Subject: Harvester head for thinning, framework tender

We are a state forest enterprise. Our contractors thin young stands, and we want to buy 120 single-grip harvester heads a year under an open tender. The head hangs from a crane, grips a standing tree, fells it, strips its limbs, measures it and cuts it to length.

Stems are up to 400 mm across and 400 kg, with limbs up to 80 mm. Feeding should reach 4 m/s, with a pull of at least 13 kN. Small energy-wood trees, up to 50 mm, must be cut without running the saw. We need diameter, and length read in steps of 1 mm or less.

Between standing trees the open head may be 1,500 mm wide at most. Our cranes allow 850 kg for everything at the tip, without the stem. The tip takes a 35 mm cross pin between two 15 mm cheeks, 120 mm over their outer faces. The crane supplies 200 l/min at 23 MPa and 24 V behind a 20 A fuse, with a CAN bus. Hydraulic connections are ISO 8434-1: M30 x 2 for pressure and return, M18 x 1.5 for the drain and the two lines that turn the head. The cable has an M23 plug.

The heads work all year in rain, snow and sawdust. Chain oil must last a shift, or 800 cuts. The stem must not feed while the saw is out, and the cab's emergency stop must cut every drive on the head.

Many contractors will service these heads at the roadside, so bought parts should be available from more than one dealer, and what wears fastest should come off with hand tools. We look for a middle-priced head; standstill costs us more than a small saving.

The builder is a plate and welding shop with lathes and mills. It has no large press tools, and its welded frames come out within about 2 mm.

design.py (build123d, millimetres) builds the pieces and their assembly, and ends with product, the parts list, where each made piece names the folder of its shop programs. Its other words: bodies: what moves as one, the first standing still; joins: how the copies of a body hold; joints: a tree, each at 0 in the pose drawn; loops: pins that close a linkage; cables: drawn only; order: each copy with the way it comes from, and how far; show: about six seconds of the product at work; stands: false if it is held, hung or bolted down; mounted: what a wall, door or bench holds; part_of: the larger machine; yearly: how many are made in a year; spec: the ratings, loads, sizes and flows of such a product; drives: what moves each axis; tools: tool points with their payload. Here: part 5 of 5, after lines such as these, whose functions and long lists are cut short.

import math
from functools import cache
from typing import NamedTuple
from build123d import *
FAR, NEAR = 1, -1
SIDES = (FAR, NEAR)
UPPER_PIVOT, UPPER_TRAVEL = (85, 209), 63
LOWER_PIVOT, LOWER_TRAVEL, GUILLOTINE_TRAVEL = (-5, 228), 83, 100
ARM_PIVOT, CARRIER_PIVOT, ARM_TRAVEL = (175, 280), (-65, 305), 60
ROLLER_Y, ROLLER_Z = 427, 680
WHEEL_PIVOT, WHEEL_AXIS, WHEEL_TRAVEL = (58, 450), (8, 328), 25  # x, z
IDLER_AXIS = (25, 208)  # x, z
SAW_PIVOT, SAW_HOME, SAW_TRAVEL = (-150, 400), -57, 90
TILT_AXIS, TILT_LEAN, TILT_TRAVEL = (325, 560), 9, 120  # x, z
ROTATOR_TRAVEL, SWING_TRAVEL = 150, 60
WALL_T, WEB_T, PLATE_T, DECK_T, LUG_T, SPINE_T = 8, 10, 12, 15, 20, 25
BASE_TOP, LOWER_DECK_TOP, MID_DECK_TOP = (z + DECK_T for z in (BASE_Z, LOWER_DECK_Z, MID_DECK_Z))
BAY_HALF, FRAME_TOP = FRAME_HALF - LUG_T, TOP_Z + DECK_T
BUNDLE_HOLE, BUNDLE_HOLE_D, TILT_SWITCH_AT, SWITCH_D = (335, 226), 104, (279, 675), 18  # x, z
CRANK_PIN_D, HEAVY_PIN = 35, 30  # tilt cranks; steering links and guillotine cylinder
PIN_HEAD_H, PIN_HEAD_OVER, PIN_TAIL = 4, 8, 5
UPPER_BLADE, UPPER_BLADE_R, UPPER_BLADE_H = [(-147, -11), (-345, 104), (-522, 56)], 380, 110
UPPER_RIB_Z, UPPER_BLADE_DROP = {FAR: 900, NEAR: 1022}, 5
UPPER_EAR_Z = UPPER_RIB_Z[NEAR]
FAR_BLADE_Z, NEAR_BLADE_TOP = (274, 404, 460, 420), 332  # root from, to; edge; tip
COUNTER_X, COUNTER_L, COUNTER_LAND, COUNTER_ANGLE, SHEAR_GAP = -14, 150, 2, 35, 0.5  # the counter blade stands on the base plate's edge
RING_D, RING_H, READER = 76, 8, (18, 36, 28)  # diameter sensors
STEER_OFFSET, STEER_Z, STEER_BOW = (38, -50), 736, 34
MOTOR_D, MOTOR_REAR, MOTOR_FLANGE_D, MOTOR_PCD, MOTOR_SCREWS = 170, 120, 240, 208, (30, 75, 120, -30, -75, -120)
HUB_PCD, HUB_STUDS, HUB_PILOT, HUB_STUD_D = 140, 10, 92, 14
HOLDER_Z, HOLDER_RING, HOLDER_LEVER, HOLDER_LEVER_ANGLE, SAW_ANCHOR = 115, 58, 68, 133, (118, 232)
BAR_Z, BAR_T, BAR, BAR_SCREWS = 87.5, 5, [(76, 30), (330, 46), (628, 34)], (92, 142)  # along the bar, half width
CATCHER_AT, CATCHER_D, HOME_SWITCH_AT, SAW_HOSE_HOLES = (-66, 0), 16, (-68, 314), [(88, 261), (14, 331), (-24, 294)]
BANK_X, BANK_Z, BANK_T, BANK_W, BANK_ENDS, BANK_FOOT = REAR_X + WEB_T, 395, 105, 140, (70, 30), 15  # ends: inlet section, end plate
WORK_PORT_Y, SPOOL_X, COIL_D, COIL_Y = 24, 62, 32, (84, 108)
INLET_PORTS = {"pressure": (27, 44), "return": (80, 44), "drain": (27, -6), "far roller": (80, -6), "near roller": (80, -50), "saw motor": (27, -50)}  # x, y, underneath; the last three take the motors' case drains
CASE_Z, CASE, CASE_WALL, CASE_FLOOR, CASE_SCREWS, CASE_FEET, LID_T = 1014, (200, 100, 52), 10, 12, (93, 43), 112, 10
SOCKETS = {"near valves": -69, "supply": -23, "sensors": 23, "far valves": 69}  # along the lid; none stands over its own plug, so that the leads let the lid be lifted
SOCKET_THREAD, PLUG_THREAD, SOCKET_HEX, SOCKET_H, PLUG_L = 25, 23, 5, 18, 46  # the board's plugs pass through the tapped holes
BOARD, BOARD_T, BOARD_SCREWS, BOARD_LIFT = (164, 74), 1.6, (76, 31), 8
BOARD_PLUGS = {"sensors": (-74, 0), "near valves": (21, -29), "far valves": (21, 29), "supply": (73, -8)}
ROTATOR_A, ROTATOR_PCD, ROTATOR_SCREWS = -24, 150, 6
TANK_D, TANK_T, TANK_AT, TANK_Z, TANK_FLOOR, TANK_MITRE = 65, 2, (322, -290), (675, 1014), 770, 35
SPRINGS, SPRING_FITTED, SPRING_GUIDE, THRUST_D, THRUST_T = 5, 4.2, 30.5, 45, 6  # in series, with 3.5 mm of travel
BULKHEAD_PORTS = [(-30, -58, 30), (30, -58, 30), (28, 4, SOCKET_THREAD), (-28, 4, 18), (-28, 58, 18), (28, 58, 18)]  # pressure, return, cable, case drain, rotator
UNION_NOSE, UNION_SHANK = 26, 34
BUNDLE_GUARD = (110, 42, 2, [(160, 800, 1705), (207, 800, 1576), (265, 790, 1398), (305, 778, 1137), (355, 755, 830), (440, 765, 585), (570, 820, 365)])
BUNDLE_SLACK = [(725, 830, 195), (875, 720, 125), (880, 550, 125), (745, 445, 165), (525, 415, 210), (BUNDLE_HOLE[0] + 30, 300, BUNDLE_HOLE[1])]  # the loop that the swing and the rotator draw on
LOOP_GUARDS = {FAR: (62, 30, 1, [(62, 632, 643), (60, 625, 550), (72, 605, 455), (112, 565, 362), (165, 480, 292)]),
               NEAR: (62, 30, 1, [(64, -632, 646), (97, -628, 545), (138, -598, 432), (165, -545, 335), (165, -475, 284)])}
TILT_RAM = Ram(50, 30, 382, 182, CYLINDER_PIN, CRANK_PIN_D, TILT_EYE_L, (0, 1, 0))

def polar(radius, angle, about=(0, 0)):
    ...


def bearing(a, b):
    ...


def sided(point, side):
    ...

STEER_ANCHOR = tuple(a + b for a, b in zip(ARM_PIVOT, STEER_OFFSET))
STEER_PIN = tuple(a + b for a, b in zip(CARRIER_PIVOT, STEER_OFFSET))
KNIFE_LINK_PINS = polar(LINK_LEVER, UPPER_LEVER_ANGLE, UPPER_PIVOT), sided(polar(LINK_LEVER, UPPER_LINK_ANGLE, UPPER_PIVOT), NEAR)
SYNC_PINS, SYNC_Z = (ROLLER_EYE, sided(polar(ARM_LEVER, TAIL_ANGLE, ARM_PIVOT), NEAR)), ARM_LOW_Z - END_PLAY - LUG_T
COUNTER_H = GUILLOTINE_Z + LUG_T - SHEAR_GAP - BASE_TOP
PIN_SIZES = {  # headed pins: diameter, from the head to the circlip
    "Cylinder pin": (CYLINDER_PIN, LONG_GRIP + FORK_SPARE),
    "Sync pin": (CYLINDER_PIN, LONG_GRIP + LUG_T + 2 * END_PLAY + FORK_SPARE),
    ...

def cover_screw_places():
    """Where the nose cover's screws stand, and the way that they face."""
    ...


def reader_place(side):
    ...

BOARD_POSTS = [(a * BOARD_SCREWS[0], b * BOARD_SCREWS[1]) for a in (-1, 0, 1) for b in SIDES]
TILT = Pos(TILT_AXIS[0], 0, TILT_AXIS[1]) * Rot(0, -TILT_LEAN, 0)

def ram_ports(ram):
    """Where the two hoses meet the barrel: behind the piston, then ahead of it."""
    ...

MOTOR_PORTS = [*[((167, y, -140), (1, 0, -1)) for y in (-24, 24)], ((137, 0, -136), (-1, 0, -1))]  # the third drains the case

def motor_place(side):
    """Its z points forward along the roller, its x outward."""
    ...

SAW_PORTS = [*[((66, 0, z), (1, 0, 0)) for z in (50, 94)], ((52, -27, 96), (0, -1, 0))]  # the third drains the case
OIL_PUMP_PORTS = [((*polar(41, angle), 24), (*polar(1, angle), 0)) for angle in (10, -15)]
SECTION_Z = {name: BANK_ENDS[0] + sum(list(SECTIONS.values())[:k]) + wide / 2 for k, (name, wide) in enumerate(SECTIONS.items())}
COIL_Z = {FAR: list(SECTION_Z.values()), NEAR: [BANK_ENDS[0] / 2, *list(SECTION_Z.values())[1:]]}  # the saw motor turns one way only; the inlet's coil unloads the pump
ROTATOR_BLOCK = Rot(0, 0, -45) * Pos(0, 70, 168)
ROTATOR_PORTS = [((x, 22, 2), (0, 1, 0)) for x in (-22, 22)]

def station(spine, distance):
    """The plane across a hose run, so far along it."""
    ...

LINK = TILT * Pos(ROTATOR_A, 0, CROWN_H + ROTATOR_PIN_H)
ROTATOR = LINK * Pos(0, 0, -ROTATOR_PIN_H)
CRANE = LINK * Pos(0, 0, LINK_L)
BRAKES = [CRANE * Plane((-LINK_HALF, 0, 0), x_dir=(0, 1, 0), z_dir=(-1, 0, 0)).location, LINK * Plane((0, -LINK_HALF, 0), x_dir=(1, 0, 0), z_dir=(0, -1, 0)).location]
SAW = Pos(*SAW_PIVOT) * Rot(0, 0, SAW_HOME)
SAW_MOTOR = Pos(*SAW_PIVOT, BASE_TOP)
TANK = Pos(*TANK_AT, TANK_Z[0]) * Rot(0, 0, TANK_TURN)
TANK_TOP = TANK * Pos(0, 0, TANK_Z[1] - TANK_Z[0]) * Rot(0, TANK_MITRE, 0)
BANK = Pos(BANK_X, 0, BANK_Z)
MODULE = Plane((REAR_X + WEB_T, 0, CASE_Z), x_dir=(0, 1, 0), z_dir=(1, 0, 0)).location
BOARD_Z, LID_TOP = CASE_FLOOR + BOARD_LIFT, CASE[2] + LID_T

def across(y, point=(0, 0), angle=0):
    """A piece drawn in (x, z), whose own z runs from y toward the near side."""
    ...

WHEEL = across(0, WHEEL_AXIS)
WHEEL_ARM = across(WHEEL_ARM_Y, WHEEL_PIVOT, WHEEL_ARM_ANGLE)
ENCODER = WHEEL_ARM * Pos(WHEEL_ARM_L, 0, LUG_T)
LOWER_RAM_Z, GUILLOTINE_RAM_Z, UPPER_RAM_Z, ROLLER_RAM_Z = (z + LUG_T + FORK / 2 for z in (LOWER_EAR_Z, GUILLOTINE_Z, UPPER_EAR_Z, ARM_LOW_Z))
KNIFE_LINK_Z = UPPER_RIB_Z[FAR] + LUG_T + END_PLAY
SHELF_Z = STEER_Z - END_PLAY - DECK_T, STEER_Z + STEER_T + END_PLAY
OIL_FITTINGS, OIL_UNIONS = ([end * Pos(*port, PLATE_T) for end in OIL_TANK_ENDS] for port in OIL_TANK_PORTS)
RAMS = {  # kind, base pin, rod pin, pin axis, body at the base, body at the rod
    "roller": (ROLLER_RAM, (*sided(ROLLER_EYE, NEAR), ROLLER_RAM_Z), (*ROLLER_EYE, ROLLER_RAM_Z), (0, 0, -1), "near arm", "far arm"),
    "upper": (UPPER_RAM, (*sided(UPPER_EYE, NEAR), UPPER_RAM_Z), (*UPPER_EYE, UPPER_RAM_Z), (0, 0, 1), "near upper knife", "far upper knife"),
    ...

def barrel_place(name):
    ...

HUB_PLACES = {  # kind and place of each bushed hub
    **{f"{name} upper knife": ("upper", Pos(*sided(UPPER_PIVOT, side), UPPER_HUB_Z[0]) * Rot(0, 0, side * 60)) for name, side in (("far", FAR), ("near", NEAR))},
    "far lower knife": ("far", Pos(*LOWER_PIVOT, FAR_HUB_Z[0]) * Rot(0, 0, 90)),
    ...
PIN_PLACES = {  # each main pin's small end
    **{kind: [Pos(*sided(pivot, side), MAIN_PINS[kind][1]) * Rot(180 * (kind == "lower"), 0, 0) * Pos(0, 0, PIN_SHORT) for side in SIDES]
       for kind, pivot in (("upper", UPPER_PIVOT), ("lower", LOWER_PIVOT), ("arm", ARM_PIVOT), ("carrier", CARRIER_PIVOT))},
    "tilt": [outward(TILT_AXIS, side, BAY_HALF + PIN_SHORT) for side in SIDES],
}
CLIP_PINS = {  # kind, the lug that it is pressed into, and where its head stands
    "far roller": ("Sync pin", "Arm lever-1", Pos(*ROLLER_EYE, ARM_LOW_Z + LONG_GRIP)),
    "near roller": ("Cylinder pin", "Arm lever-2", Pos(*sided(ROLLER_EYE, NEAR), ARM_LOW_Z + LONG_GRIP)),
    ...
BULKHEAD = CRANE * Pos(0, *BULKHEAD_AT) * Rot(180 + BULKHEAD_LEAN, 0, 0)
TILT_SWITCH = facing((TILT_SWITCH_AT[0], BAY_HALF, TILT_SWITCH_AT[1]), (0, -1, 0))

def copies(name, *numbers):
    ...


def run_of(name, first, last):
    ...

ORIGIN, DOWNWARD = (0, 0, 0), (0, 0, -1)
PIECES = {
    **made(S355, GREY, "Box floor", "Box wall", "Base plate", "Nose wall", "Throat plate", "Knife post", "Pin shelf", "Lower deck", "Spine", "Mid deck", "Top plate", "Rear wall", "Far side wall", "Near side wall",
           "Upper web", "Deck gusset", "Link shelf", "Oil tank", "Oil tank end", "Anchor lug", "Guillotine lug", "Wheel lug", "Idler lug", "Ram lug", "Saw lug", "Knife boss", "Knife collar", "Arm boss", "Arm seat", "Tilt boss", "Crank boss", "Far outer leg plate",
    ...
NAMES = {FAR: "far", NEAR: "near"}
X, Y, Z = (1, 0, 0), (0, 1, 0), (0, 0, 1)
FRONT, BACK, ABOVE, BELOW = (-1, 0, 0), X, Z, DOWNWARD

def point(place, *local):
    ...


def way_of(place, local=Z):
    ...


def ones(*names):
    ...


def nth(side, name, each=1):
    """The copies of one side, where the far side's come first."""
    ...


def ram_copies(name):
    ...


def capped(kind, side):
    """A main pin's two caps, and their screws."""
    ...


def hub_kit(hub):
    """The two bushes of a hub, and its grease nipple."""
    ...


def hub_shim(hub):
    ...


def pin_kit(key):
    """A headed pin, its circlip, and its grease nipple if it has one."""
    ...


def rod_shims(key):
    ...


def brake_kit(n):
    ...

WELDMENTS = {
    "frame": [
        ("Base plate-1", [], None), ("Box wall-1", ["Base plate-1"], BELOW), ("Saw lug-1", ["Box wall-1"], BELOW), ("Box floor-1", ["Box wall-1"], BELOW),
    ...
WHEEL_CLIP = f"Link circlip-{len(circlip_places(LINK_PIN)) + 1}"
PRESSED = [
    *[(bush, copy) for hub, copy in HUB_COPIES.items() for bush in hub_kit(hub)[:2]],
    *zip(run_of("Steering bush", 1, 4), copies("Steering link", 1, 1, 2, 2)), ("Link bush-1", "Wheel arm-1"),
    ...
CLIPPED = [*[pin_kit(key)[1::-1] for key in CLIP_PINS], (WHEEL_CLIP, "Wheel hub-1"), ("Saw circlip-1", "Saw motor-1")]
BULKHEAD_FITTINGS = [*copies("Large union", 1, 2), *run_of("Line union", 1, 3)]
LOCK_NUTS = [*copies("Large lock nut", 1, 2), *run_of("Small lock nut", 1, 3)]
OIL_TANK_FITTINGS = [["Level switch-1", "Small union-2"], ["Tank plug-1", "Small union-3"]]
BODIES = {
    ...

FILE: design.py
    **{f"{name} carrier": [*nth(side, "Feed motor"), *nth(side, "Motor screw", len(MOTOR_SCREWS)), *nth(side, "Motor guard"), *nth(side, "Guard screw", 2), f"{name.title()} loop guard-1"] for side, name in NAMES.items()},
    **{f"{name} roller": [*nth(side, "Feed motor hub"), *nth(side, "Wheel nut", HUB_STUDS)] for side, name in NAMES.items()},
    **{f"{name} steering link": [*nth(side, "Steering link"), *nth(side, "Steering bush", 2)] for side, name in NAMES.items()},
    "sync rod": ["Sync rod-1", *copies("Lever bush", 1, 2)],
    "knife link": ["Knife link-1", *copies("Lever bush", 3, 4)],
    "wheel arm": [*ones("Wheel arm", "Bearing outer ring", "Wheel encoder"), "Link bush-1", *run_of("Small screw", 1, 3)],
    "wheel": [*ones("Wheel hub", "Bearing inner ring", "Magnet screw"), *copies("Wheel disc", 1, 2), *run_of("Disc screw", 1, 8), WHEEL_CLIP],
    "idler": copies("Bearing outer ring", 2, 3),
    "saw": [*ones("Bar holder", "Saw bush", "Tensioner", "Saw bar", "Saw chain", "Bar clamp", "Chain catcher"), *run_of("Bar screw", 1, 3)],
    "sprocket": [*ones("Saw shaft", "Sprocket", "Sprocket washer"), "Mounting screw-5"],
    **{f"{name} {part}": [copy] for name in RAMS for part, copy in zip(("barrel", "piston"), ram_copies(name))},
}
for body, pieces in BODIES.items():
    pieces[:0] = [piece for piece, *_ in WELDMENTS.get(body, []) if piece not in pieces]
    pieces += hub_kit(body) if body in HUB_PLACES else []
    pieces += [piece for key, (_, lug, _) in CLIP_PINS.items() if lug in pieces for piece in (*pin_kit(key), *rod_shims(key))]


def hinge(name, on, moves, at, axis, travel=None, **more):
    return {"name": name, "type": "hinge", "on": on, "moves": moves, "at": list(at), "axis": list(axis), **({"range": list(travel)} if travel else {}), **more}


def upright_pin(pivot, side, z):
    """Place and axis of a pin along the stem; a positive turn closes the head."""
    return (*sided(pivot, side), z), (0, 0, side)


def pin_loop(first, second, at, axis):
    return {"between": [first, second], "at": list(at), "axis": list(axis)}


def drive(joint, by, rated, peak, speed):
    return {"joint": joint, "by": by, "rated": rated, "peak": peak, "speed": speed}


JOINTS = [
    # The two brakes only damp the swing, with about 200 N m; the head hangs by its weight, when empty 5 degrees toward the tree
    hinge("upper swing", "crane", "link", point(CRANE), way_of(CRANE, X), (-SWING_TRAVEL, SWING_TRAVEL), holds_by=["Brake disc-1", "Brake pin-1"]),
    hinge("lower swing", "link", "rotator", point(LINK), Y, (-SWING_TRAVEL, SWING_TRAVEL), holds_by=["Brake disc-3", "Brake pin-2"]),
    hinge("rotator", "rotator", "tilt frame", point(ROTATOR), way_of(ROTATOR), (-ROTATOR_TRAVEL, ROTATOR_TRAVEL)),
    hinge("tilt", "tilt frame", "frame", point(TILT), (0, -1, 0), (0, TILT_TRAVEL)),
    hinge("upper knives", "frame", "far upper knife", *upright_pin(UPPER_PIVOT, FAR, UPPER_EAR_Z), (0, UPPER_TRAVEL)),
    hinge("near upper knife", "frame", "near upper knife", *upright_pin(UPPER_PIVOT, NEAR, UPPER_EAR_Z)),
    hinge("knife link", "far upper knife", "knife link", (*KNIFE_LINK_PINS[0], KNIFE_LINK_Z), Z),
    hinge("arms", "frame", "far arm", *upright_pin(ARM_PIVOT, FAR, ROLLER_Z), (0, ARM_TRAVEL)),
    hinge("near arm", "frame", "near arm", *upright_pin(ARM_PIVOT, NEAR, ROLLER_Z)),
    hinge("sync rod", "far arm", "sync rod", (*SYNC_PINS[0], SYNC_Z), Z),
    *[joint for side, name in NAMES.items() for joint in (
        hinge(f"{name} carrier", f"{name} arm", f"{name} carrier", *upright_pin(CARRIER_PIVOT, side, ROLLER_Z)),
        hinge(f"{name} steering link", "frame", f"{name} steering link", *upright_pin(STEER_ANCHOR, side, STEER_Z)),
        hinge(f"{name} roller", f"{name} carrier", f"{name} roller", point(motor_place(side)), (side, 0, 0)),
        hinge(f"{name} lower knife", "frame", f"{name} lower knife", *upright_pin(LOWER_PIVOT, side, LOWER_RAM_Z), (0, LOWER_TRAVEL)))],
    hinge("guillotine", "frame", "guillotine", *upright_pin(LOWER_PIVOT, NEAR, GUILLOTINE_RAM_Z), (0, GUILLOTINE_TRAVEL)),
    hinge("wheel arm", "frame", "wheel arm", point(WHEEL_ARM), (0, -1, 0), (0, WHEEL_TRAVEL)),
    hinge("measuring wheel", "wheel arm", "wheel", point(WHEEL), Y),
    hinge("idler", "frame", "idler", point(across(0, IDLER_AXIS)), Y),
    hinge("saw swing", "frame", "saw", (*SAW_PIVOT, HOLDER_Z), DOWNWARD, (0, SAW_TRAVEL)),
    hinge("sprocket", "frame", "sprocket", (*SAW_PIVOT, BAR_Z), DOWNWARD),
    *[joint for name, (_, base, _, axis, carrier, _) in RAMS.items() for joint in (
        hinge(f"{name} barrel", carrier, f"{name} barrel", base, axis),
        {"name": f"{name} stroke", "type": "slide", "on": f"{name} barrel", "moves": f"{name} piston", "at": list(base), "axis": way_of(barrel_place(name), X)})],
]
LOOPS = [
    pin_loop("knife link", "near upper knife", (*KNIFE_LINK_PINS[1], KNIFE_LINK_Z), Z),
    pin_loop("sync rod", "near arm", (*SYNC_PINS[1], SYNC_Z), Z),
    *[pin_loop(f"{name} steering link", f"{name} carrier", *upright_pin(STEER_PIN, side, STEER_Z)) for side, name in NAMES.items()],
    *[pin_loop(f"{name} piston", moved, eye, axis) for name, (_, _, eye, axis, _, moved) in RAMS.items()],
]
DRIVES = [
    drive("rotator", ["Rotator-1", "Rotator shaft-1"], 1650, 1800, 120),
    drive("tilt", ram_copies("far tilt"), 4900, 5300, 60),  # the two cylinders together, upright, where the head asks most; 3300 at the end of the range
    drive("upper knives", ram_copies("upper"), 2400, 2600, 80),  # on each knife
    drive("arms", ram_copies("roller"), 2700, 2900, 80),  # on each arm, half closed: the rollers squeeze with 12 kN all the way
    *[drive(f"{name} lower knife", ram_copies(f"{name} lower"), 2400, 2600, 90) for name in NAMES.values()],
    drive("guillotine", ram_copies("guillotine"), 4850, 5250, 90),  # shut; 21 kN at the edge there and 25 kN as it enters a stem 60 across; the saw takes thicker ones
    *[drive(f"{name} roller", [*nth(side, "Feed motor"), *nth(side, "Feed motor hub")], 1350, 1460, 1500) for side, name in NAMES.items()],
    drive("wheel arm", ram_copies("wheel"), 90, 450, 60),  # its valve reduces the pressure to 5 MPa
    drive("saw swing", ram_copies("saw"), 300, 330, 70),  # at the end of the swing, where the lever is shortest; before that its valve reduces the pressure
    drive("sprocket", ["Saw motor-1", "Saw shaft-1"], 64, 70, 54000),
]


# Order of assembly

def put(pieces, way=None, travel=1300):
    pieces = [pieces] if isinstance(pieces, str) else list(pieces)
    return {"put": pieces, **({"from": [round(v, 6) for v in Vector(way).normalized()], "travel": travel} if way else {})}


def via(pieces, *moves):
    return {**put(pieces), "path": [[round(v, 3) for v in move] for move in moves]}


def group(name, *steps):
    return {"group": name, "steps": list(steps)}


def welding(name):
    """One step a piece; the spikes of a row go on together."""
    steps = []
    for piece, _, way in WELDMENTS[name]:
        step = put(piece, way)
        if piece.startswith("Spike") and steps[-1].get("from") == step["from"]:
            steps[-1]["put"].append(piece)
        else:
            steps.append(step)
    return steps


def bushing(hub):
    return [put(piece, way_of(HUB_PLACES[hub][1], way), 100) for piece, way in zip(hub_kit(hub), (DOWNWARD, Z, X))]


def bushed(body):
    return [*welding(body), *bushing(body)]


def main_pin(kind, name, side, *hubs):
    """The gap under each hub is measured and shimmed, and then the pin goes in."""
    caps, screws = capped(kind, side)
    axis, aside = Vector(way_of(PIN_PLACES[kind][side == NEAR])), BACK if kind == "tilt" else (0, side, 0)
    return [*[put(hub_shim(hub), aside) for hub in hubs], put(nth(side, name), axis), *[put(piece, axis * way, 40) for pieces in (caps, screws) for piece, way in zip(pieces, (-1, 1))]]


def pinned(key, *aside):
    (kind, _, place), (pin, clip, *nipple) = CLIP_PINS[key], pin_kit(key)
    return [via(pin, Vector(way_of(place)) * (PIN_SIZES[kind][1] + PIN_TAIL + 2), *aside), *[put(shim, BELOW, 2 * PIN_TAIL) for shim in rod_shims(key)],
            put(clip, way_of(place, DOWNWARD), PIN_TAIL + 0.5), *[put(piece, way_of(place), 20) for piece in nipple]]


def link_group(body):
    return group(body, put(BODIES[body][0]), put(BODIES[body][1:], ABOVE))


def brake(n):
    _, inner, outer, plate, thrust, cap, adjuster, *rest = brake_kit(n)
    springs, screws = rest[:SPRINGS], rest[SPRINGS + 2:]
    return [*[put(piece, way_of(BRAKES[n - 1]), 250) for piece in (inner, f"Brake pin-{n}", outer, plate, *springs, thrust, cap, screws, adjuster)], put(f"Cross pin-{n}", way_of(BRAKES[n - 1], (-1, 0, 0)), 250)]


def roller_side(n, side):
    name = NAMES[side]
    return [
        group(f"{name} carrier", *bushed(f"{name} carrier"), put([f"Feed motor-{n}", f"Feed motor hub-{n}"], BACK), put(nth(side, "Motor screw", len(MOTOR_SCREWS)), FRONT),
              put(f"Motor guard-{n}", ABOVE), put(nth(side, "Guard screw", 2), ABOVE)),
        put(f"@{name} carrier", (-1, side, 0)), *main_pin("carrier", "Carrier pin", side, f"{name} carrier"),
        link_group(f"{name} steering link"), via(f"@{name} steering link", (0, -side * 50, 0), (-900, 0, 0)),
        *pinned(f"{name} carrier", (0, -side * 30, 0), (-600, 0, 0)), *pinned(f"{name} shelf", (300, side * 600, 0)),
        group(f"{name} drum", *welding(f"{name} roller")), put(f"@{name} drum", FRONT), put(nth(side, "Wheel nut", HUB_STUDS), FRONT)]


ORDER = [
    *welding("frame"), put(copies("Buffer", 1, 2), BACK), put("Home switch-1", ABOVE), via("Tilt switch-1", (0, -60, 0), (400, 0, 0)),
    *[put(pieces, (0, side, 0), 100) for pieces, side in zip(OIL_TANK_FITTINGS, SIDES)],
    group("module", put("Module case-1"), *[put(pieces, BACK) for pieces in (run_of("Standoff", 1, len(BOARD_POSTS)), "Module board-1", run_of("Board screw", 1, len(BOARD_POSTS)), "Lid seal-1", "Module lid-1", run_of("Small screw", 4, 7), run_of("Panel socket", 1, len(SOCKETS)))]),
    put("@module", BACK), put(run_of("M6 screw", 1, 4), BACK), put(run_of("Cable plug", 1, len(SOCKETS)), BACK),
    group("wheel", put("Wheel hub-1"), *[put(pieces, (0, -side, 0)) for side in SIDES for pieces in (nth(side, "Wheel disc"), nth(side, "Disc screw", 4))]),
    group("measuring unit", put("Wheel arm-1"), put("Link bush-1", Y), put(ones("Bearing inner ring", "Bearing outer ring"), (0, -1, 0)), put(ram_copies("wheel"), (0, -1, 0)), *pinned("wheel"),
          put("@wheel", Y), *[put(pieces, (0, -1, 0)) for pieces in (WHEEL_CLIP, "Magnet screw-1", "Wheel encoder-1", run_of("Small screw", 1, 3))]),
    via("@measuring unit", (0, 0, -64), (0, 14, 0), (-700, 0, 0)), *pinned("wheel arm"), *pinned("wheel anchor"),
    group("idler", *welding("idler"), put(["Bearing inner ring-2", "Bearing outer ring-2"], Y), put("Idler spacer-1", (0, -1, 0)), put(["Bearing inner ring-3", "Bearing outer ring-3"], (0, -1, 0))),
    via("@idler", (110, 0, 0), (0, 0, 50), (500, 0, 0)), put(copies("Shim", 1, 2), FRONT), *pinned("idler"),
    put(ones("Saw motor", "Saw shaft"), ABOVE), put(run_of("Mounting screw", 1, 4), ABOVE), put("Saw thrust ring-1", BELOW),
    group("far arm", *bushed("far arm")), put("@far arm", Y), *main_pin("arm", "Arm pin", FAR, "far arm"), put(ram_copies("roller"), (0, -1, 0)),
    group("near arm", *bushed("near arm")), put("@near arm", (0, -1, 0)), *main_pin("arm", "Arm pin", NEAR, "near arm"),
    link_group("sync rod"), put("@sync rod", (*polar(1, bearing(*SYNC_PINS[::-1])), 0)), *pinned("far roller"), *pinned("near roller"), *pinned("tail"),
    *[step for n, side in enumerate(SIDES, 1) for step in roller_side(n, side)],
    group("far lower knife", *bushed("far lower knife"), put(ram_copies("far lower"), BACK), *pinned("far lower")), put("@far lower knife", Y), *main_pin("lower", "Lower knife pin", FAR, "far lower knife"), *pinned("far anchor"),
    group("guillotine", *bushed("guillotine"), put("Guillotine blade-1", ABOVE), put(run_of("Guillotine screw", 1, 3), ABOVE), put(ram_copies("guillotine"), BACK), *pinned("guillotine")),
    group("near lower knife", *bushed("near lower knife"), put("Wear bar-1", BELOW), put(run_of("Wear bar screw", 1, 3), ABOVE), put(ram_copies("near lower"), BACK), *pinned("near lower")),
    put("@guillotine", (0, -1, 0)), put("@near lower knife", (0, -1, 0)), *main_pin("lower", "Lower knife pin", NEAR, "guillotine", "near lower knife"), *pinned("near anchor"), *pinned("guillotine anchor"),
    group("bar holder", put("Bar holder-1"), put("Saw bush-1", ABOVE), put(ram_copies("saw"), BELOW), *pinned("saw")), via("@bar holder", (0, 0, -74), (-900, 0, 0)), put("Saw circlip-1", BELOW),
    via(pin_kit("saw anchor")[0], (0, 0, 90), (-300, 600, 0)), via(pin_kit("saw anchor")[1], (0, 0, -8), (-900, 0, 0)),
    put("Tensioner-1", BELOW), put("Sprocket-1", BELOW), via("Saw bar-1", (0, 0, -40), (-900, 0, 0)), {"put": ["Saw chain-1"], "in_place": "wound"},
    *[put(pieces, BELOW) for pieces in ("Sprocket washer-1", "Mounting screw-5", ones("Bar clamp", "Chain catcher"), run_of("Bar screw", 1, 3))],
    put(copies("Diameter reader", 1, 2), ABOVE, 100), put(run_of("Reader screw", 1, 4), ABOVE, 100),
    group("far upper knife", *bushed("far upper knife"), put("Diameter ring-1", BELOW), put(ram_copies("upper"), (0, -1, 0)), *pinned("far upper"), put(pin_kit("far link")[0], BELOW)),
    put("@far upper knife", Y), *main_pin("upper", "Upper knife pin", FAR, "far upper knife"),
    link_group("knife link"), via("@knife link", (0, 0, 28), (0, -900, 0)), via(pin_kit("far link")[1], (0, 0, 8), (0, -900, 0)),
    group("near upper knife", *bushed("near upper knife"), put("Diameter ring-2", BELOW)), put("@near upper knife", (0, -1, 0)), *main_pin("upper", "Upper knife pin", NEAR, "near upper knife"), *pinned("near link"), *pinned("near upper"),
    group("top knife", *welding("top knife")), put("@top knife", ABOVE), put(run_of("Top knife screw", 1, 4), ABOVE),
    group("tilt frame", *welding("tilt frame"), *bushing("far leg"), *bushing("near leg"), put("Small union-1", BELOW), put("Filler-1", way_of(TANK_TOP)),
          put(ones("Rotator", "Rotator shaft"), way_of(ROTATOR)), put(run_of("Rotator screw", 1, ROTATOR_SCREWS), way_of(ROTATOR, DOWNWARD))),
    put("@tilt frame", BACK), *[step for side in SIDES for step in main_pin("tilt", "Tilt pin", side, f"{NAMES[side]} leg")],
    *[step for name in NAMES.values() for step in (put(ram_copies(f"{name} tilt"), BACK), *pinned(f"{name} crank", (500, 0, 0)), *pinned(f"{name} tilt"))],
    put("Valve bank-1", BACK), put(run_of("Mounting screw", 6, 9), BACK),
    group("link", *welding("link"), put("Swing bush-3", (0, -1, 0)), put("Swing bush-4", Y)), put("@link", way_of(ROTATOR)), *brake(2),
    group("crane tip", *welding("crane"), put("Swing bush-1", way_of(BRAKES[0])), put("Swing bush-2", way_of(CRANE, X)), put("Hose arm spacer-1", way_of(CRANE, DOWNWARD)),
          put("Hose arm screw-1", way_of(CRANE, X)), put("Hose arm screw-2", way_of(BRAKES[0])), put(BULKHEAD_FITTINGS, way_of(BULKHEAD), 100),
          put(LOCK_NUTS, way_of(BULKHEAD, DOWNWARD), 100), put("Crane socket-1", way_of(BULKHEAD, DOWNWARD), 100)),
    put("@crane tip", way_of(ROTATOR)), *brake(1),
    put("Grommet-1", Y, 40), {"put": ones("Bundle guard", "Far loop guard", "Near loop guard"), "in_place": "wound"},
    put("Hood-1", BACK), put(copies("Cover screw", 5, 6), Y, 200), put("Cover screw-7", (0, -1, 0)), via("Cover screw-8", (0, -13, 0), (600, 0, 0)), put("Cover screw-9", FRONT),
    put("Nose cover-1", FRONT), *[put(f"Cover screw-{n}", tuple(place.z_dir), 100) for n, place in enumerate(cover_screw_places(), 1)],
]


# Hoses and cables


def line(d, *stops, finish="black rubber"):
    """Stops are (body, point) or (body, point, way); one without a way heads from the stop before it to the next."""
    spots = [Vector(stop[1]) for stop in stops]
    ways = [Vector(stop[2]) if len(stop) > 2 else (spots[k] - spots[k - 1]).normalized() + (spots[k + 1] - spots[k]).normalized() for k, stop in enumerate(stops)]
    return {"d": d, "finish": finish, "through": [[stop[0], [round(v, 1) for v in spot], [round(v, 3) for v in way.normalized()]] for stop, spot, way in zip(stops, spots, ways)]}


def on(body, *spots):
    return [(body, spot) for spot in spots]


def into(body, place, spot, way):
    """The stop where a hose meets a port that faces that way."""
    return body, point(place, *spot), -Vector(way_of(place, way))


def from_valve(name, k):
    return "frame", (BANK_X + BANK_T, SIDES[k] * WORK_PORT_Y, BANK_Z + SECTION_Z[name]), X


def under_bank(port, way):
    return "frame", point(BANK, *INLET_PORTS[port], 0), way

def lane(x, y, *heights):
    return [("frame", (x, y, z), BELOW) for z in heights]


def through_frame(name, k=0):
    return on("frame", *HOSE_WAYS[name][k])


def to_ram(name, k, lead=0):
    """The last stops of a cylinder's hose; lead is how far it stands off the port."""
    ram, place = RAMS[name][0], barrel_place(name)
    port = ram_ports(ram)[k]
    return [*[into(f"{name} barrel", place, port + Vector(ram.ports) * lead, ram.ports)] * bool(lead), into(f"{name} barrel", place, port, ram.ports)]


def through_guard(body, guard, x, y, backward=False):
    """Stops along a spiral guard, at (x, y) off its middle."""
    spine = Edge.make_spline(guard[-1])
    planes = [station(spine, spine.length * k / 6) for k in range(7)]
    return [(body, plane.from_local_coords((x, y)), -plane.z_dir if backward else plane.z_dir) for plane in planes[::-1 if backward else 1]]


def through_slack(x, y):
    """Stops from the end of the bundle's stiff guard to the side wall. The hoses make a quarter turn, and end at x to the left of the way and y above it."""
    path = [BUNDLE_GUARD[-1][-1], *BUNDLE_SLACK, (BUNDLE_HOLE[0], BAY_HALF + LUG_T / 2, BUNDLE_HOLE[1])]
    ways = [*[Vector(b) - Vector(a) for a, b in zip(path, path[2:])], Vector(0, -1, 0)]
    planes = [Plane(spot, x_dir=Vector(Z).cross(way), z_dir=way) for spot, way in zip(path[1:], ways)]
    return [("crane" if 2 * k < len(planes) else "frame", plane.from_local_coords(polar(math.hypot(x, y), bearing((0, 0), (x, y)) + 90 - 90 * k / len(planes))), plane.z_dir) for k, plane in enumerate(planes, 1)]


def from_crane(k):
    return "crane", point(BULKHEAD, *BULKHEAD_PORTS[k][:2], UNION_NOSE), way_of(BULKHEAD)


def from_plug(name):
    return "frame", point(MODULE, SOCKETS[name], 0, LID_TOP + SOCKET_H + PLUG_L - 10), X


def module_lead(name, aside):
    """From its plug on the board, along under the lid, to its socket."""
    (x, y), end = BOARD_PLUGS[name], SOCKETS[name]
    return line(6, ("frame", point(MODULE, x, y, BOARD_Z + BOARD_T + 13), X), ("frame", point(MODULE, (x + end) / 2, aside, CASE[2] - 7)), ("frame", point(MODULE, end, 0, CASE[2]), X))


def feed_hose(side, k):
    """k: the two work hoses, then the case drain."""
    name, body, (spot, facing_way) = f"{NAMES[side]} roller", f"{NAMES[side]} carrier", MOTOR_PORTS[k]
    x, y = ((13, 0), (-13, 0), (0, -side * 20))[k]
    return line(25 if k < 2 else 12, from_valve(name, k) if k < 2 else under_bank(name, BELOW), *through_frame(name, k),
                *[("frame", (FEED_WAY[0] + x, side * reach, FEED_WAY[1] + abs(y)), (0, side, 0)) for reach in (230, 345)],
                *through_guard(body, LOOP_GUARDS[side], x, y, backward=True), into(body, motor_place(side), (spot[0], side * spot[1], spot[2]), facing_way))


def tilt_loop(side, k):
    """Where a tilt cylinder's hose leaves the bay; k is between 0 and 1."""
    return on("frame", *[(x + 14 * (k - 0.5), side * y, z) for x, y, z in TILT_LOOP])


def tilt_hose(side, k):
    name, stub = f"{NAMES[side]} tilt", ram_ports(TILT_RAM)[k].X
    return line(12, from_valve("tilt", k), *through_frame("tilt", k), *tilt_loop(side, k),
                *[(f"{name} barrel", point(barrel_place(name), x, y, side * 14 * (1 - k)), way_of(barrel_place(name), FRONT)) for x, y in ((400, 52), (stub + 45, 52))], *to_ram(name, k))


FEED_WAY, TILT_LOOP = (172, 276), [(436, 90, 268), (452, 160, 276), (468, 200, 365)]  # x, z between the lower cylinders; far side
HOSE_WAYS = {  # the clips that lead each hose through the frame
    "pressure": [[(292, 31, 241), (279, -1, 322)]],
    "return": [[(358, 76, 242), (356, 36, 314)]],
    "drain": [[(314, 26, 343), (298, 4, 370)]],
    "supply": [[(356, 84, 291), (389, 45, 415), (438, 54, 675), (455, 47, 844), (420, -6, 991)]],
    "far roller": [[(395, 55, 521), (388, 73, 405), (279, 89, 300)],
                   [(428, 20, 484), (422, 73, 390), (369, 94, 348), (198, 140, 295)],
                   [(309, 17, 333), (214, 104, 317), (188, 135, 313)]],
    "near roller": [[(430, -6, 538), (403, -47, 392), (320, -73, 301), (235, -128, 273)],
                    [(392, -33, 568), (379, -87, 434), (308, -78, 340), (212, -102, 290)],
                    [(319, -68, 328), (276, -103, 300), (198, -171, 295)]],
    "saw motor": [[(419, 0, 449), (365, -1, 303), (257, 100, 240), (204, 146, 217), (73, 301, 203)],
                  [(398, -22, 448), (314, 14, 308), (192, 158, 254), (52, 327, 251), (-25, 384, 253)],
                  [(270, -29, 327), (219, 47, 282), (111, 181, 278), (57, 233, 277), (-84, 340, 258)]],
    "saw": [[(416, 21, 745), (403, 28, 457), (329, 20, 337), (191, 132, 264), (100, 244, 205)],
            [(413, -28, 753), (412, -46, 497), (355, -31, 369), (225, 79, 301), (112, 212, 263)]],
    "roller": [[(391, 44, 621), (384, 94, 579), (324, 119, 535), (272, 96, 520)], [(405, -43, 595), (372, -76, 525), (282, -92, 506), (210, -115, 517)]],
    "upper": [[(395, 59, 888), (366, 110, 921), (188, 77, 980), (155, 66, 1008)], [(384, -44, 883), (382, -92, 904), (349, -117, 923), (173, -109, 982)]],
    "wheel": [[(405, 16, 810), (443, -31, 685), (428, -48, 527), (400, -48, 426), (302, -44, 326)],
              [(388, -30, 817), (404, -42, 775), (398, -69, 669), (354, -110, 492), (256, -108, 319)]],
    "guillotine": [[(413, 11, 642), (440, -44, 493), (446, -95, 365), (475, -202, 269), (358, -316, 224)],
                   [(434, -29, 621), (460, -91, 363), (466, -165, 253), (418, -239, 214), (246, -338, 206), (174, -325, 214)]],
    "lower": [[(439, 0, 631), (458, -18, 482)], [(435, -2, 669), (450, 13, 621)]],
    "far lower": [[(380, 24, 238), (332, 131, 130), (296, 305, 266)], [(447, 61, 466), (433, 172, 300), (231, 330, 328)]],
    "near lower": [[(446, -91, 344), (436, -181, 310), (316, -293, 333)], [(439, 9, 528), (437, -82, 338), (417, -192, 286)]],
    "tilt": [[(422, 31, 716), (463, 40, 547), (450, 9, 330)], [(428, -16, 714), (463, 5, 575), (450, 16, 445)]],
    "chain oil": [[(300, -283, 614), (215, -257, 608), (169, -231, 619)], [(166, 195, 599), (159, 104, 421), (129, 124, 362), (64, 202, 290), (-12, 325, 221), (-77, 397, 188)]],
    "far reader": [[(365, 74, 902), (280, 97, 896), (172, 114, 880), (120, 133, 869)]],
    "near reader": [[(354, -81, 903), (285, -99, 895), (238, -106, 889), (120, -134, 867)]],
    "tilt switch": [[(377, 96, 821), (325, 117, 761), (288, 100, 696)]],
    "level switch": [[(436, 25, 874), (411, 60, 798), (400, 72, 772), (362, 105, 694), (332, 113, 650), (220, 122, 514)]],
    "encoder": [[(440, -15, 865), (407, -60, 682), (379, -94, 538), (318, -114, 372), (192, -93, 266)]],
    "home switch": [[(442, -27, 771), (426, -54, 579), (411, -62, 487), (363, -62, 372), (260, -3, 277), (189, 80, 255), (31, 245, 249)]],
}

# Each hose ends in a swaged fitting, an elbow where it turns at once. The hoses of a section that serves two cylinders share their way as far as a tee.
HOSES = [
    *[line(d, from_crane(k), *through_guard("crane", BUNDLE_GUARD, x, y), *through_slack(x, y), *through_frame(name), end, finish=finish) for k, name, d, x, y, finish, end in (
        (0, "pressure", 30, -20, -12, "black rubber", under_bank("pressure", Z)), (1, "return", 34, 20, -12, "black rubber", under_bank("return", Z)),
        (2, "supply", 13, 10, 26, "#2f7a45 plastic", (*from_plug("supply")[:2], FRONT)), (3, "drain", 14, -10, 26, "black rubber", under_bank("drain", Z)))],
    *[line(12, from_crane(4 + k), *on("crane", *[point(CRANE, x + 14 * k, y, z) for x, y, z in ((60, 880, 235), (92, 660, 245), (110, 350, 70), (135, 200, -60))]), into("rotator", ROTATOR * ROTATOR_BLOCK, *ROTATOR_PORTS[k])) for k in range(2)],
    *[feed_hose(side, k) for side in SIDES for k in range(3)],
    *[line(28, from_valve("saw motor", k), *through_frame("saw motor", k), into("frame", SAW_MOTOR, *SAW_PORTS[k])) for k in range(2)],
    line(12, under_bank("saw motor", BELOW), *through_frame("saw motor", 2), into("frame", SAW_MOTOR, *SAW_PORTS[2])),
    *[line(8, from_valve("saw", k), *through_frame("saw", k), *to_ram("saw", k, 28)) for k in range(2)],
    *[line(12, from_valve("roller", k), *through_frame("roller", k), ("roller barrel", point(barrel_place("roller"), 150 + 130 * (1 - k), 100, 10)), *to_ram("roller", 1 - k)) for k in range(2)],
    *[line(12, from_valve("upper", k), *through_frame("upper", k), *to_ram("upper", 1 - k)) for k in range(2)],
    *[line(d, from_valve(name, k), *through_frame(name, k), *to_ram(name, k)) for name, d in (("wheel", 8), ("guillotine", 14)) for k in range(2)],
    *[line(12, from_valve("lower", k), *through_frame("lower", k), *through_frame(f"{name} lower", k), *to_ram(f"{name} lower", k)) for name in NAMES.values() for k in range(2)],
    *[tilt_hose(side, k) for side in SIDES for k in range(2)],
    line(8, ("tilt frame", point(TANK, 0, 0, TANK_FLOOR - TANK_Z[0] - 22), BELOW), ("tilt frame", (*TANK_AT, 650), BELOW), *through_frame("chain oil"), into("frame", OIL_UNIONS[1], (0, 0, 22), Z)),
    line(8, ("frame", point(OIL_UNIONS[0], 0, 0, 22), Y), *through_frame("chain oil", 1), into("frame", SAW_MOTOR, *OIL_PUMP_PORTS[0])),
    line(6, ("frame", point(SAW_MOTOR, *OIL_PUMP_PORTS[1][0]), OIL_PUMP_PORTS[1][1]), *lane(*SAW_HOSE_HOLES[2], 165, 125), ("saw", point(SAW, 138, 66, 106)), into("saw", SAW, (110, 25, 104), Y)),
]
WRAPS = [  # no hoses, but the lengths of spiral guard that bend most
    line(106, through_guard("crane", BUNDLE_GUARD, 0, 0)[-1], *through_slack(0, 0)[:-1], finish="#f0b030 plastic"),
    *[line(58, ("frame", (FEED_WAY[0], side * 345, FEED_WAY[1]), (0, side, 0)), through_guard(f"{name} carrier", LOOP_GUARDS[side], 0, 0, backward=True)[0], finish="#f0b030 plastic") for side, name in NAMES.items()],
    *[line(30, (*first, (0, side, -0.3)), middle, (*last, Z), finish="black plastic") for side in SIDES for first, middle, last in [tilt_loop(side, 0.5)]],
]
# Logic: 5 V and 3.3 V from the module's own converter, on a core of its own behind a 1 A fuse. CAN comes in the same cable, and passes a TVS array at J1.
# The 20 pilot coils take 0.9 A each, eight at a time, through J2 and J3 and the two valve harnesses. Each is fed by its own high-side switch and returns to earth, so a chafed lead starts nothing.
# A master switch lies ahead of them all. Each section has a 3 A fuse and a shunt, by which the controller sets the coil's current and finds a fault.
# Wheel encoder, two diameter readers, saw home switch, tilt switch and oil level switch: 24 V, 30 mA each, inputs at J4, the sensor harness.
# The rotator's valve is the crane's. Without current the pump is unloaded, the saw motor stops, and the closed spools hold rollers, arms, knives, bar and tilt. The tilt floats only while it is told to.
HARNESS_X, HARNESS_Y = BANK_X + BANK_T - 6, sum(COIL_Y) / 2
SENSOR_FORK = "frame", (452, 0, 960), BELOW


def valve_harness(side):
    """It runs down behind its row of coils, and forks above each into a lead of two cores."""
    name, coils = f"{NAMES[side]} valves", [BANK_Z + z for z in reversed(COIL_Z[side])]
    forks = lane(HARNESS_X, side * HARNESS_Y, *[z + 24 for z in coils])
    return [line(13, from_plug(name), *lane(415, side * 84, 975), forks[0]), *[line(13, *run) for run in zip(forks, forks[1:])],
            *[line(5, fork, ("frame", (BANK_X + SPOOL_X + COIL_D / 2, side * HARNESS_Y, z), FRONT)) for fork, z in zip(forks, coils)]]


SENSORS = {**{f"{name} reader": into("frame", reader_place(side).location, (READER[0] / 2, 0, 12), X) for side, name in NAMES.items()},
           "tilt switch": into("frame", TILT_SWITCH, (0, 0, 24), Z), "level switch": into("frame", OIL_FITTINGS[0], (0, 0, 10), Z),
           "encoder": into("wheel arm", ENCODER, (22, 0, 10), (1, 1, 0)), "home switch": ("frame", (*HOME_SWITCH_AT, BASE_TOP + 24), BELOW)}
WIRES = [
    line(13, from_plug("sensors"), SENSOR_FORK), *[line(5, SENSOR_FORK, *through_frame(name), end) for name, end in SENSORS.items()],
    *valve_harness(FAR), *valve_harness(NEAR),
    *[module_lead(name, aside) for name, aside in (("near valves", -26), ("supply", -12), ("sensors", 12), ("far valves", 26))],
]

LIMBS = {"Top knife-1": [-12, 45, 1255],
         **{f"{name.title()} upper blade-1": [-205, side * 271, UPPER_RIB_Z[side] + UPPER_BLADE_H - UPPER_BLADE_DROP] for side, name in NAMES.items()}}

product = {
    "name": "Two-roller harvester head",
    "yearly": 120,
    "pieces": PIECES,
    "bodies": BODIES,
    # Every screw and nut is fitted with thread locker.
    "joins": [*[[piece, other, "weld"] for rows in WELDMENTS.values() for piece, others, _ in rows for other in others], *[[*both_copies, "press"] for both_copies in PRESSED],
              *[[*both_copies, "snap"] for both_copies in CLIPPED], *[[f"Diameter ring-{n}", f"Upper hub-{n}", "glue"] for n in (1, 2)]],
    "joints": JOINTS,
    "loops": LOOPS,
    "drives": DRIVES,
    "tools": [{"on": "Spine-1", "at": [-150, 0, ROLLER_Z], "payload_kg": 400}],
    "cables": [*HOSES, *WIRES, *WRAPS],
    "order": ORDER,
    "show": [
        {"move": {"rotator": 45}, "seconds": 0.7},
        {"move": {"rotator": 0}, "seconds": 0.5},
        {"move": {"arms": 30, "upper knives": 35, "far lower knife": 40, "near lower knife": 40, "wheel arm": 15}, "seconds": 0.8},
        {"move": {"saw swing": 80, "sprocket": 3600}, "seconds": 0.9},
        {"move": {"saw swing": 0, "guillotine": GUILLOTINE_TRAVEL}, "seconds": 0.6},
        {"move": {"tilt": 81, "guillotine": 0}, "seconds": 1.2},
        {"move": {"far roller": 540, "near roller": 540, "measuring wheel": -1450, "idler": -2340}, "seconds": 1.4, "steady": True},
        {"move": {"tilt": 0, "arms": 0, "upper knives": 0, "far lower knife": 0, "near lower knife": 0, "wheel arm": 0}, "seconds": 1.2},
    ],
    "stands": False,
    "mounted": copies("Crane cheek", 1, 2),
    "part_of": "forest harvester",
    "spec": {
        "grams": 695000,  # an estimate: 620 kg of head, 55 of rotator and link, 20 of crane tip
        "volts": 24,
        "loads": [
            {"in": "Valve bank-1", "bar": 250},  # the relief valve's setting
            *[{"on": f"Link shelf-{n}", "newtons": 25000, "way": FRONT, "at": [STEER_ANCHOR[0] - HEAVY_PIN / 2, STEER_ANCHOR[1], z + DECK_T / 2]} for n, z in enumerate(SHELF_Z, 1)],  # a steering link, at full squeeze on the largest stem
            {"on": "Counter blade-1", "newtons": 25000, "way": BACK, "at": [COUNTER_X, 0, BASE_TOP + COUNTER_H / 2]},  # the guillotine's cut
            *[{"on": blade, "newtons": 37000, "way": BELOW, "at": at} for blade, at in LIMBS.items()],  # an 80 mm limb strikes a leading knife
            *[{"on": f"{name.title()} lower blade-1", "newtons": 17000, "way": BELOW, "at": [-270, side * 283, z]}
              for (side, name), z in zip(NAMES.items(), (FAR_BLADE_Z[2], NEAR_BLADE_TOP))],  # the whole feed force on a trailing knife
        ],
        # The frame's tank holds 4.5 l, and the tube on the leg, which is its header and breather, 0.7 l: about 1000 cuts, or a shift.
        "flows": [{"of": "chain oil", "bar": 0, "in": point(TANK, 0, 0, 250), "out": point(TANK, 0, 0, TANK_FLOOR - TANK_Z[0] - 18), "bore": 6}],
    },
}
